Molecular biology laboratories run hundreds of small reactions a day in thermal cyclers. They need a single-use 96-well PCR plate: non-skirted, low-profile, 0.2 mL, and divisible. Staff fill it by pipette, close it with film or cap strips, spin it, cycle it, open it and discard it. Part-runs are common, so users must be able to divide a plate at the bench with ordinary tools. The usual section is 16 wells (two columns of eight); single columns are wanted now and then. Position A1 must be evident by eye and touch.

This is a cheap consumable, and cost matters greatly. Volume is 1,000,000 plates a year. The sample-contact surfaces must be free of nucleases and release agents. The plate meets water, ethanol and bleach.

It must fit:
- cycler blocks with pockets of 17° included angle, 5.6 mm mouth and 10 mm depth
- racks with straight holes of 6.2 mm or more
- cap strips with 5.6 mm plugs reaching 2.5 mm into the well
- flat adhesive or heat-seal film
- pipette tips 1 mm across at the end

| Item | Target or limit |
|---|---|
| Grid (ANSI/SLAS 4) | 8 × 12 at 9 mm, ±0.05 mm; A1 at 14.38 and 11.24 mm from the edges |
| Outline | 127.76 × 85.48 mm, ±0.5 mm |
| Height | 17 mm at most |
| Volume per well | 0.2 mL to the brim; 0.15 mL usable under a cap |
| Thermal lag, 0.1 mL sample | time constant 8 s at most |
| Heated lid | 100 to 300 N a plate; no collapse, no leak at 95 °C |
| Removal after a 300 N lid | 10 N at most at each end |
| Centrifuge | 6,000 × g with 0.15 mL a well, in a rack supporting the whole plate |
| Temperature | −80 °C storage to 121 °C autoclave |
| Mass | 15 g at most |

## Design

**What the block and the lid ask for**

The block fixes most of the well, so I start there. The lid's 300 N is 3.1 N a well, which is small. The spin is harsher: 0.15 g of liquid and about 0.05 g of plastic at 6,000 × g pull with 12 N on each well. The third case is getting the plate out again. The pocket's wall slopes at tan 8.5° = 0.15, and plastic on metal has a friction of perhaps 0.25, so the wells lock in. About a quarter of the seating force, (0.25 − 0.15)/(0.25 + 0.15), is needed to free them. After a 300 N lid that is 75 N if all 96 let go together.

**One piece, and a flexible one**

Twelve strips of eight in a frame would divide neatly. But that makes thirteen pieces to mould and load, and the film would have to seal across twelve separately seated strips. For a cheap consumable I choose one piece: a flat deck with 96 wells hanging from it.

A rigid polycarbonate deck with polypropylene wells would stay flatter, but it needs two materials, and a deck too stiff to bow lifts every column at once: 38 N at each end against the 10 N allowed. A deck that bows frees the columns one after another from the ends. One column holds with 75/12 = 6.3 N. So the whole plate is medical polypropylene, which also takes ethanol, bleach and the autoclave, and lets the user see the liquid.

**The well, from the tip up**

The outside is a 17° cone to match the pocket, with a tip radius of 1.6 mm. The cone reaches 5.6 mm diameter 9.5 mm above the tip, so it seats with 0.5 mm left below it. A 1.5 mm radius would put that diameter 10.1 mm up, and the tip would strike the pocket's floor before the cone touched.

The wall round the sample is 0.25 mm. A 0.1 mL fill stands 9.4 mm above the tip, just inside the block, and wets about 96 mm² of cone. With a conductivity of 0.2 W/mK the wall resists 0.00025/(0.2 × 0.000096) = 13 K/W. Times 0.42 J/K of water, that is 5.5 s. A 0.4 mm wall would take about 8.7 s and miss the limit alone. The floor is thicker, 0.45 mm, as a margin against pinholes where the melt arrives last and pipette tips touch.

If the cone ran on up to the deck it would be 6.9 mm across and would not enter a 6.2 mm rack hole. So at 6.0 mm diameter, 10.85 mm above the tip, it turns into a shoulder with 1° of draft, reaching 6.11 mm under the deck. A 0.3 mm root radius holds the deck about 0.13 mm off a sharp-edged 6.2 mm hole, so in such a rack the spin loads the roots before the deck bears. That stays open: if a trial spin marks or jams the roots, the radius must shrink.

Inside the shoulder and deck is a seat for caps: 5.5 mm at the top, 4.4 mm long, with 0.6° of draft. A 5.6 mm plug is 0.10 to 0.14 mm tight over its reach, and a lead-in opening to 5.7 mm lets it start. The shoulder wall comes out at about 0.3 mm.

**Sealing 96 wells separately**

Film could stick to a plain deck, but 300 N over some 8,400 mm² is only 0.04 MPa. I raise a rim 0.5 mm high and 7 mm across round each mouth. After its 0.1 mm bevel it leaves a flat land 0.53 mm wide, 10.4 mm² a well, and the lid presses there with 0.30 MPa.

At 95 °C, trapped air and vapour push up with about 0.107 MPa on 2,450 mm² of mouths, or 263 N. A 300 N lid outweighs that. A 100 N lid leaves 163 N for the adhesive, or 0.16 MPa on the lands.

**Dividing without creasing**

Polypropylene bends rather than snaps, so a snap line would have to be very thin. I let the user cut with scissors and only guide the blade. Five grooves run from edge to edge after every second column, 0.8 mm wide and 0.25 mm deep, centred in the 2 mm between rims. Six shorter ones, 74 mm long, lie between the other columns. They stop 5.7 mm from each long edge, so the margins stay whole there and keep the plate stiffer. To get strips of eight, the user cuts on through the margins.

The deck is 1 mm thick, leaving 0.75 mm under a groove. I estimate 11 to 18 MPa there as the plate is lifted from the block, against a yield near 30 MPa; this needs testing. A 0.5 mm web would multiply it by (0.75/0.5)² = 2.25, to 25 MPa at best and 41 at worst. A 1.5 mm deck would add about 3.6 g and break the mass limit.

A 6 mm cut corner marks A1; the other three corners are rounded at 3 mm. Two notches in each edge give a rigid carrier something to locate on, which a robot's gripper will need as there is no skirt.

**Filling thin walls a million times**

Thermoforming would stretch the sheet thinnest at the tips, where I want it thickest. Injection moulding controls both faces of the wall, and a million a year pays for the tool. The mould parts at the deck's underside: one half has the 96 pockets, the other the polished pins, deck, rims and grooves. Nothing is undercut.

One gate in a long edge would leave the far wells nearly 90 mm away. I use twelve valve-gated hot drops on the deck's edges, one at either end of each two-column section. The farthest well is then √(38.2² + 4.5²) = 38.5 mm from its gate, and no well depends on melt crossing a full groove. Gates between the wells would be nearer still, but the drops come through the pocket half, so any stub would stand on the deck's underside, where the rack bears. The flows meet between rows D and E, so the tool is vented there and at the tips.

There are no bought parts and no assembly. The plate is moulded in a cleanroom without release agent, degated, cooled flat, leak-tested well by well, nested and bagged.

**Check against the brief**

- Grid: met as drawn, 9 mm with A1 at 14.38 and 11.24 mm. An error of 0.1 percentage point in the shrinkage allowance moves the outer columns 0.05 mm, so moulded plates must be measured. The smallest rack hole leaves only 0.045 mm a side at the root, less than the 0.05 mm the grid may err, so a plate within its limits can bind. The shoulder must be made slimmer before release, and that fit is to be tested.
- Other fits: block, plugs and film met by size. A 1 mm pipette tip comes within 0.1 mm of the rounded floor.
- Outline: met, 127.76 × 85.48 mm.
- Height: met, 15.5 mm.
- Volume: met, 0.24 mL to the brim and 0.18 mL under a cap.
- Thermal lag: to be tested. The wall takes 5.5 s; contact and liquid add to it.
- Lid, collapse: to be tested hot, as polypropylene creeps. If a pocket bears only at the cone's foot, 3.1 N on 2.4 mm² is 1.3 MPa.
- Lid, leaks: to be tested, first with film under a 100 N lid.
- Removal: 6.3 N at each end by calculation, to be tested because it rests on assumed friction.
- Centrifuge: to be tested. Liquid pressure gives about 3.3 MPa of hoop stress low in the cone, and the well's 12 N on 4.5 mm² about 2.7 MPa at the cone's top. The rack must bear the margins too.
- Temperature: to be tested. Polypropylene melts well above 121 °C, but may warp in the autoclave and is brittle at −80 °C.
- Mass: met, 13 g.
- Clean surfaces: the moulding is planned without release agent, but freedom from nucleases isn't shown; moulded plates need an assay.
- Cost: not worked out. The piece price needs quotes for the tool, the moulding and the leak test.
- Dividing and A1: A1 is met. The lower scissor blade has 2.9 mm between the wells, so the cut is to be tested. Single columns need the margins cut unguided.

Some weak spots remain open. There is no lettering, so a section cut from the middle must be marked by pen; the buyer has yet to be asked whether that will do. Film pulled straight up from an unheld end can crease a groove; it should be folded back with the plate held in a rack, and the instructions for use must say so.

design.py (build123d, millimetres) builds the pieces and their assembly, and ends with product, the parts list, where each made piece names the folder of its shop programs. Its other words: bodies: what moves as one, the first standing still; order: each copy with the way it comes from, and how far; carries: the load of its use; yearly: how many are made in a year; spec: the ratings, loads, sizes and flows of such a product.

FILE: design.py
"""96-well PCR plate, 0.2 mL, low profile, non-skirted and divisible: one polypropylene moulding."""
from math import cos, radians, sin, sqrt, tan

from build123d import *


# Grid: ANSI/SLAS 4, centred, so that A1 lies 14.38 and 11.24 from the edges
COLUMNS, ROWS, PITCH = 12, 8, 9
HEIGHT = 15.5  # well tips to sealing lands
DRAFT = 2  # on the deck's edge and the rims

# Deck: length and width of ANSI/SLAS 1
LENGTH, WIDTH, DECK = 127.76, 85.48, 1
CORNER_R = 3
A1_CUT = 6
END_NOTCH_W, END_NOTCH_DEPTH, END_NOTCH_Y = 4, 1.5, 32.5
SIDE_NOTCH_W, SIDE_NOTCH_DEPTH, SIDE_NOTCH_X = 4.5, 1, 40
NOTCH_R = 0.5
SCORE_R, SCORE_DEPTH = 0.45, 0.25  # 0.8 wide, to guide scissors
SHORT_SCORE = 74

# Well: the cone seats in the 17 degree pocket of a 0.2 mL cycler block.
# It holds 0.24 mL under film and 0.18 mL under a cap; the working fill is 0.1 mL, 0.15 at most.
CONE_ANGLE = 17
TIP_R = 1.6
SHOULDER_D, SHOULDER_DRAFT = 6, 1  # as a 0.2 mL tube, so that the deck comes down on a rack
ROOT_R = 0.3
WALL = 0.25  # round the sample
FLOOR = 0.45  # thickened tip
MOUTH_D = 5.5  # seat for the plugs of 0.2 mL cap strips and mats
SEAT_DRAFT = 0.6
LEAD_IN, LEAD_IN_DEPTH = 0.1, 0.5
RIM_D, RIM_H = 7, 0.5
RIM_BREAK = 0.1

DECK_TOP = HEIGHT - RIM_H
DECK_UNDER = DECK_TOP - DECK
SEAT_TOP = HEIGHT - LEAD_IN_DEPTH
SLOPE = tan(radians(CONE_ANGLE / 2))
RIM_TOP_R = RIM_D / 2 - RIM_H * tan(radians(DRAFT))
LAND_IN_R, LAND_OUT_R = MOUTH_D / 2 + LEAD_IN, RIM_TOP_R - RIM_BREAK
A1_X, A1_Y = -(COLUMNS - 1) * PITCH / 2, (ROWS - 1) * PITCH / 2
SCORE_X = [A1_X + (k + 0.5) * PITCH for k in range(COLUMNS - 1)]
SHORT_SCORE_X, FULL_SCORE_X = SCORE_X[::2], SCORE_X[1::2]


def well():
    """One well with its rim and a collar of deck, tip on the origin."""
    half = radians(CONE_ANGLE / 2)
    seat_slope = tan(radians(SEAT_DRAFT))
    outer_apex = TIP_R - TIP_R / sin(half)
    inner_apex = outer_apex + WALL / sin(half)
    floor_r = (FLOOR - inner_apex) * sin(half) / (1 - sin(half))
    seat_z = (MOUTH_D / 2 - SEAT_TOP * seat_slope + inner_apex * SLOPE) / (SLOPE - seat_slope)

    tip_end = (TIP_R * cos(half), TIP_R * (1 - sin(half)))
    shoulder = (SHOULDER_D / 2, outer_apex + SHOULDER_D / 2 / SLOPE)
    root = (SHOULDER_D / 2 + (DECK_UNDER - shoulder[1]) * tan(radians(SHOULDER_DRAFT)), DECK_UNDER)
    rim_foot = (RIM_D / 2, DECK_TOP)  # meets the deck without a radius
    rim_edge = (RIM_TOP_R, HEIGHT)
    seat_end = ((seat_z - inner_apex) * SLOPE, seat_z)
    floor_end = (floor_r * cos(half), FLOOR + floor_r * (1 - sin(half)))
    with BuildPart() as tube:
        with BuildSketch(Plane.XZ) as section:
            with BuildLine():
                # Outside: round tip, cone, shoulder, collar and rim
                RadiusArc((0, 0), tip_end, -TIP_R)
                Polyline(tip_end, shoulder, root, (RIM_D / 2, DECK_UNDER), rim_foot, rim_edge)
                # Inside: land for film, lead-in, plug seat, cone and round floor
                Polyline(rim_edge, (LAND_IN_R, HEIGHT), (MOUTH_D / 2, SEAT_TOP), seat_end, floor_end)
                RadiusArc(floor_end, (0, FLOOR), floor_r)
                Line((0, FLOOR), (0, 0))
            make_face()
            fillet(section.vertices().sort_by_distance(root)[0], ROOT_R)
            chamfer(section.vertices().sort_by_distance(rim_edge)[0], RIM_BREAK)
        revolve(axis=Axis.Z)
    return tube.part


def make_pcr_plate():
    tube = well()
    with BuildPart() as plate:
        # Deck, with the corner at A1 cut off and two notches in each edge
        with BuildSketch(Plane.XY.offset(DECK_UNDER)) as outline:
            Rectangle(LENGTH, WIDTH)
            chamfer(outline.vertices().sort_by_distance((A1_X, A1_Y))[0], A1_CUT)
            fillet(outline.vertices(), CORNER_R)
            with GridLocations(LENGTH, 2 * END_NOTCH_Y, 2, 2):
                RectangleRounded(2 * END_NOTCH_DEPTH, END_NOTCH_W, NOTCH_R, mode=Mode.SUBTRACT)
            with GridLocations(2 * SIDE_NOTCH_X, WIDTH, 2, 2):
                RectangleRounded(SIDE_NOTCH_W, 2 * SIDE_NOTCH_DEPTH, NOTCH_R, mode=Mode.SUBTRACT)
        extrude(amount=DECK)
        draft(plate.faces().filter_by(Plane.XY, reverse=True), Plane.XY.offset(DECK_UNDER), DRAFT)

        # Scores: the full ones part sections of 16 wells, the short ones strips of 8
        for places, length in ((FULL_SCORE_X, WIDTH), (SHORT_SCORE_X, SHORT_SCORE)):
            with BuildSketch(Plane.XZ):
                with Locations([(x, DECK_TOP - SCORE_DEPTH + SCORE_R) for x in places]):
                    Circle(SCORE_R)
            extrude(amount=length / 2, both=True, mode=Mode.SUBTRACT)

        # Wells, each in its opening in the deck
        with GridLocations(PITCH, PITCH, COLUMNS, ROWS):
            Cylinder((MOUTH_D + RIM_D) / 4, 2 * HEIGHT, mode=Mode.SUBTRACT)
            add(tube)
    return plate.part


if __name__ == "__main__":
    pcr_plate = make_pcr_plate()
    assembly = Compound(children=[
        Location((0, 0, 0)) * pcr_plate,  # PCR plate-1
    ])

PLATE = "PCR plate-1"
A1_MOUTH = [A1_X, A1_Y, HEIGHT]
END_MARGIN = [PITCH - A1_X, 0, DECK_TOP]
FRONT_EDGE = [0, -WIDTH / 2, DECK_TOP - DECK / 2]
EMPTY_N, FILLED_N = 0.13, 0.22  # weight without and with 0.1 mL a well
LID_N = 300  # the firmest heated lid; at 95 C the wells lift the film with 263 N, 0.26 MPa on the lands with no lid

# The cones lock in what they are pressed into, and let go at a share of that force
FRICTION, PACK = 0.25, 25
RELEASE = (FRICTION - SLOPE) / (FRICTION + SLOPE)
UNSTACK_N = round(EMPTY_N * (1 + PACK * RELEASE), 1)
# Lifted at both ends, the deck bows and frees one column after another, each on a longer lever
PULL_OUT = [[round(0.2 * k ** 2, 1), round(LID_N / COLUMNS * RELEASE / k, 1)] for k in range(1, COLUMNS // 2 + 1)]

# The film is folded back and pulled along the deck: it holds by the width of land on the peel line
PEEL_N_MM = 0.6
RING_WIDTH = [(x, 2 * sqrt(LAND_OUT_R ** 2 - x ** 2) - 2 * sqrt(max(LAND_IN_R ** 2 - x ** 2, 0)))
              for x in (-LAND_OUT_R, -LAND_IN_R, 0, LAND_IN_R, LAND_OUT_R)]
PEEL = [[round(2 * (k * PITCH + LAND_OUT_R + x), 1), round(ROWS * width * PEEL_N_MM, 1)]
        for k in range(COLUMNS) for x, width in RING_WIDTH]

product = {
    "name": "96-well PCR plate, 0.2 mL",
    "yearly": 1000000,
    "pieces": {"PCR plate": {"folder": "pcr_plate", "material": "PP medical", "finish": "frosted clear plastic"}},
    "bodies": {"plate": [PLATE]},
    "order": [{"put": [PLATE]}],
    "carries": [{"on": [PLATE], "newtons": LID_N}],  # shared by the 96 rims, each over its own cone in the block
    "spec": {
        "size": [LENGTH, WIDTH, HEIGHT],
        "grams": 13,
        "mates": [[PLATE, "wells 96"], [PLATE, "pitch 9"]],
        "wetted": [PLATE],
        "meets": ["water", "ethanol", "bleach", "autoclave"],
        "range_c": [-80, 121],
        "rcf": 6000,  # in a rack that bears the deck and its margins
        "acts": [
            {"act": "lift from the stack", "mate": "PCR plate", "grip": PLATE, "at": END_MARGIN,
             "by": ["weight", "cones sticking in the mouths below"], "source": "worked",
             "from": 0, "to": 15, "curve": [[0, 0], [0.1, UNSTACK_N], [0.3, EMPTY_N], [15, EMPTY_N]]},
            {"act": "cut along a score", "mate": "scissors", "hold": PLATE, "at": FRONT_EDGE,
             "by": ["shearing of the web under the score"], "source": "estimated",
             "from": 0, "to": 85, "curve": [[0, 0], [1, 20], [84, 20], [85, 0]]},
            {"act": "pipette into well", "mate": "tip 200", "hold": PLATE, "at": A1_MOUTH,
             "by": ["tip touching the wall"], "source": "estimated",
             "from": 0, "to": 14, "curve": [[0, 0], [13, 0], [14, 0.5]]},
            {"act": "press film onto the rims", "mate": "adhesive sealing film", "hold": PLATE, "at": A1_MOUTH,
             "by": ["adhesive"], "source": "estimated",
             "from": 0, "to": 0.5, "curve": [[0, 0], [0.4, 1], [0.5, 20]]},  # a paddle rubs it in strokes of 120
            {"act": "strip cap", "mate": "0.2 mL cap strip", "hold": PLATE, "at": A1_MOUTH,
             "by": ["plug of 5.6, 0.12 tight in its seat"], "source": "worked",
             "from": 0, "to": 2.5, "curve": [[0, 0], [0.5, 5], [2.4, 26], [2.5, 35]]},  # one cap at a time
            {"act": "lift and carry level", "mate": "bench", "grip": PLATE, "at": FRONT_EDGE,
             "by": ["weight"], "source": "worked",
             "from": 0, "to": 50, "curve": [[0, FILLED_N], [50, FILLED_N]]},
            {"act": "plate in nest", "mate": "96-well cycler block", "grip": PLATE, "at": END_MARGIN,
             "by": ["cones seating in their pockets"], "source": "estimated",
             "from": 0, "to": 9.5, "curve": [[0, -FILLED_N], [9.3, -FILLED_N], [9.5, 10]]},
            {"act": "heated lid clamp", "mate": "cycler lid", "hold": PLATE, "at": A1_MOUTH,
             "by": ["rims and cones bearing on the block"], "source": "top of the usual range",
             "from": 0, "to": 0.5, "curve": [[0, 0], [0.5, LID_N]]},
            {"act": "pull out of the block", "mate": "96-well cycler block", "grip": PLATE, "at": END_MARGIN,
             "by": ["cones sticking in their pockets"], "source": "worked",
             "from": 0, "to": 9.5, "curve": [[0, 0], *PULL_OUT, [7.5, FILLED_N], [9.5, FILLED_N]]},
            {"act": "seal peel", "mate": "adhesive sealing film", "hold": PLATE, "at": A1_MOUTH,
             "by": ["adhesive"], "source": "worked",
             "from": 0, "to": PEEL[-1][0], "curve": PEEL},
        ],
    },
}
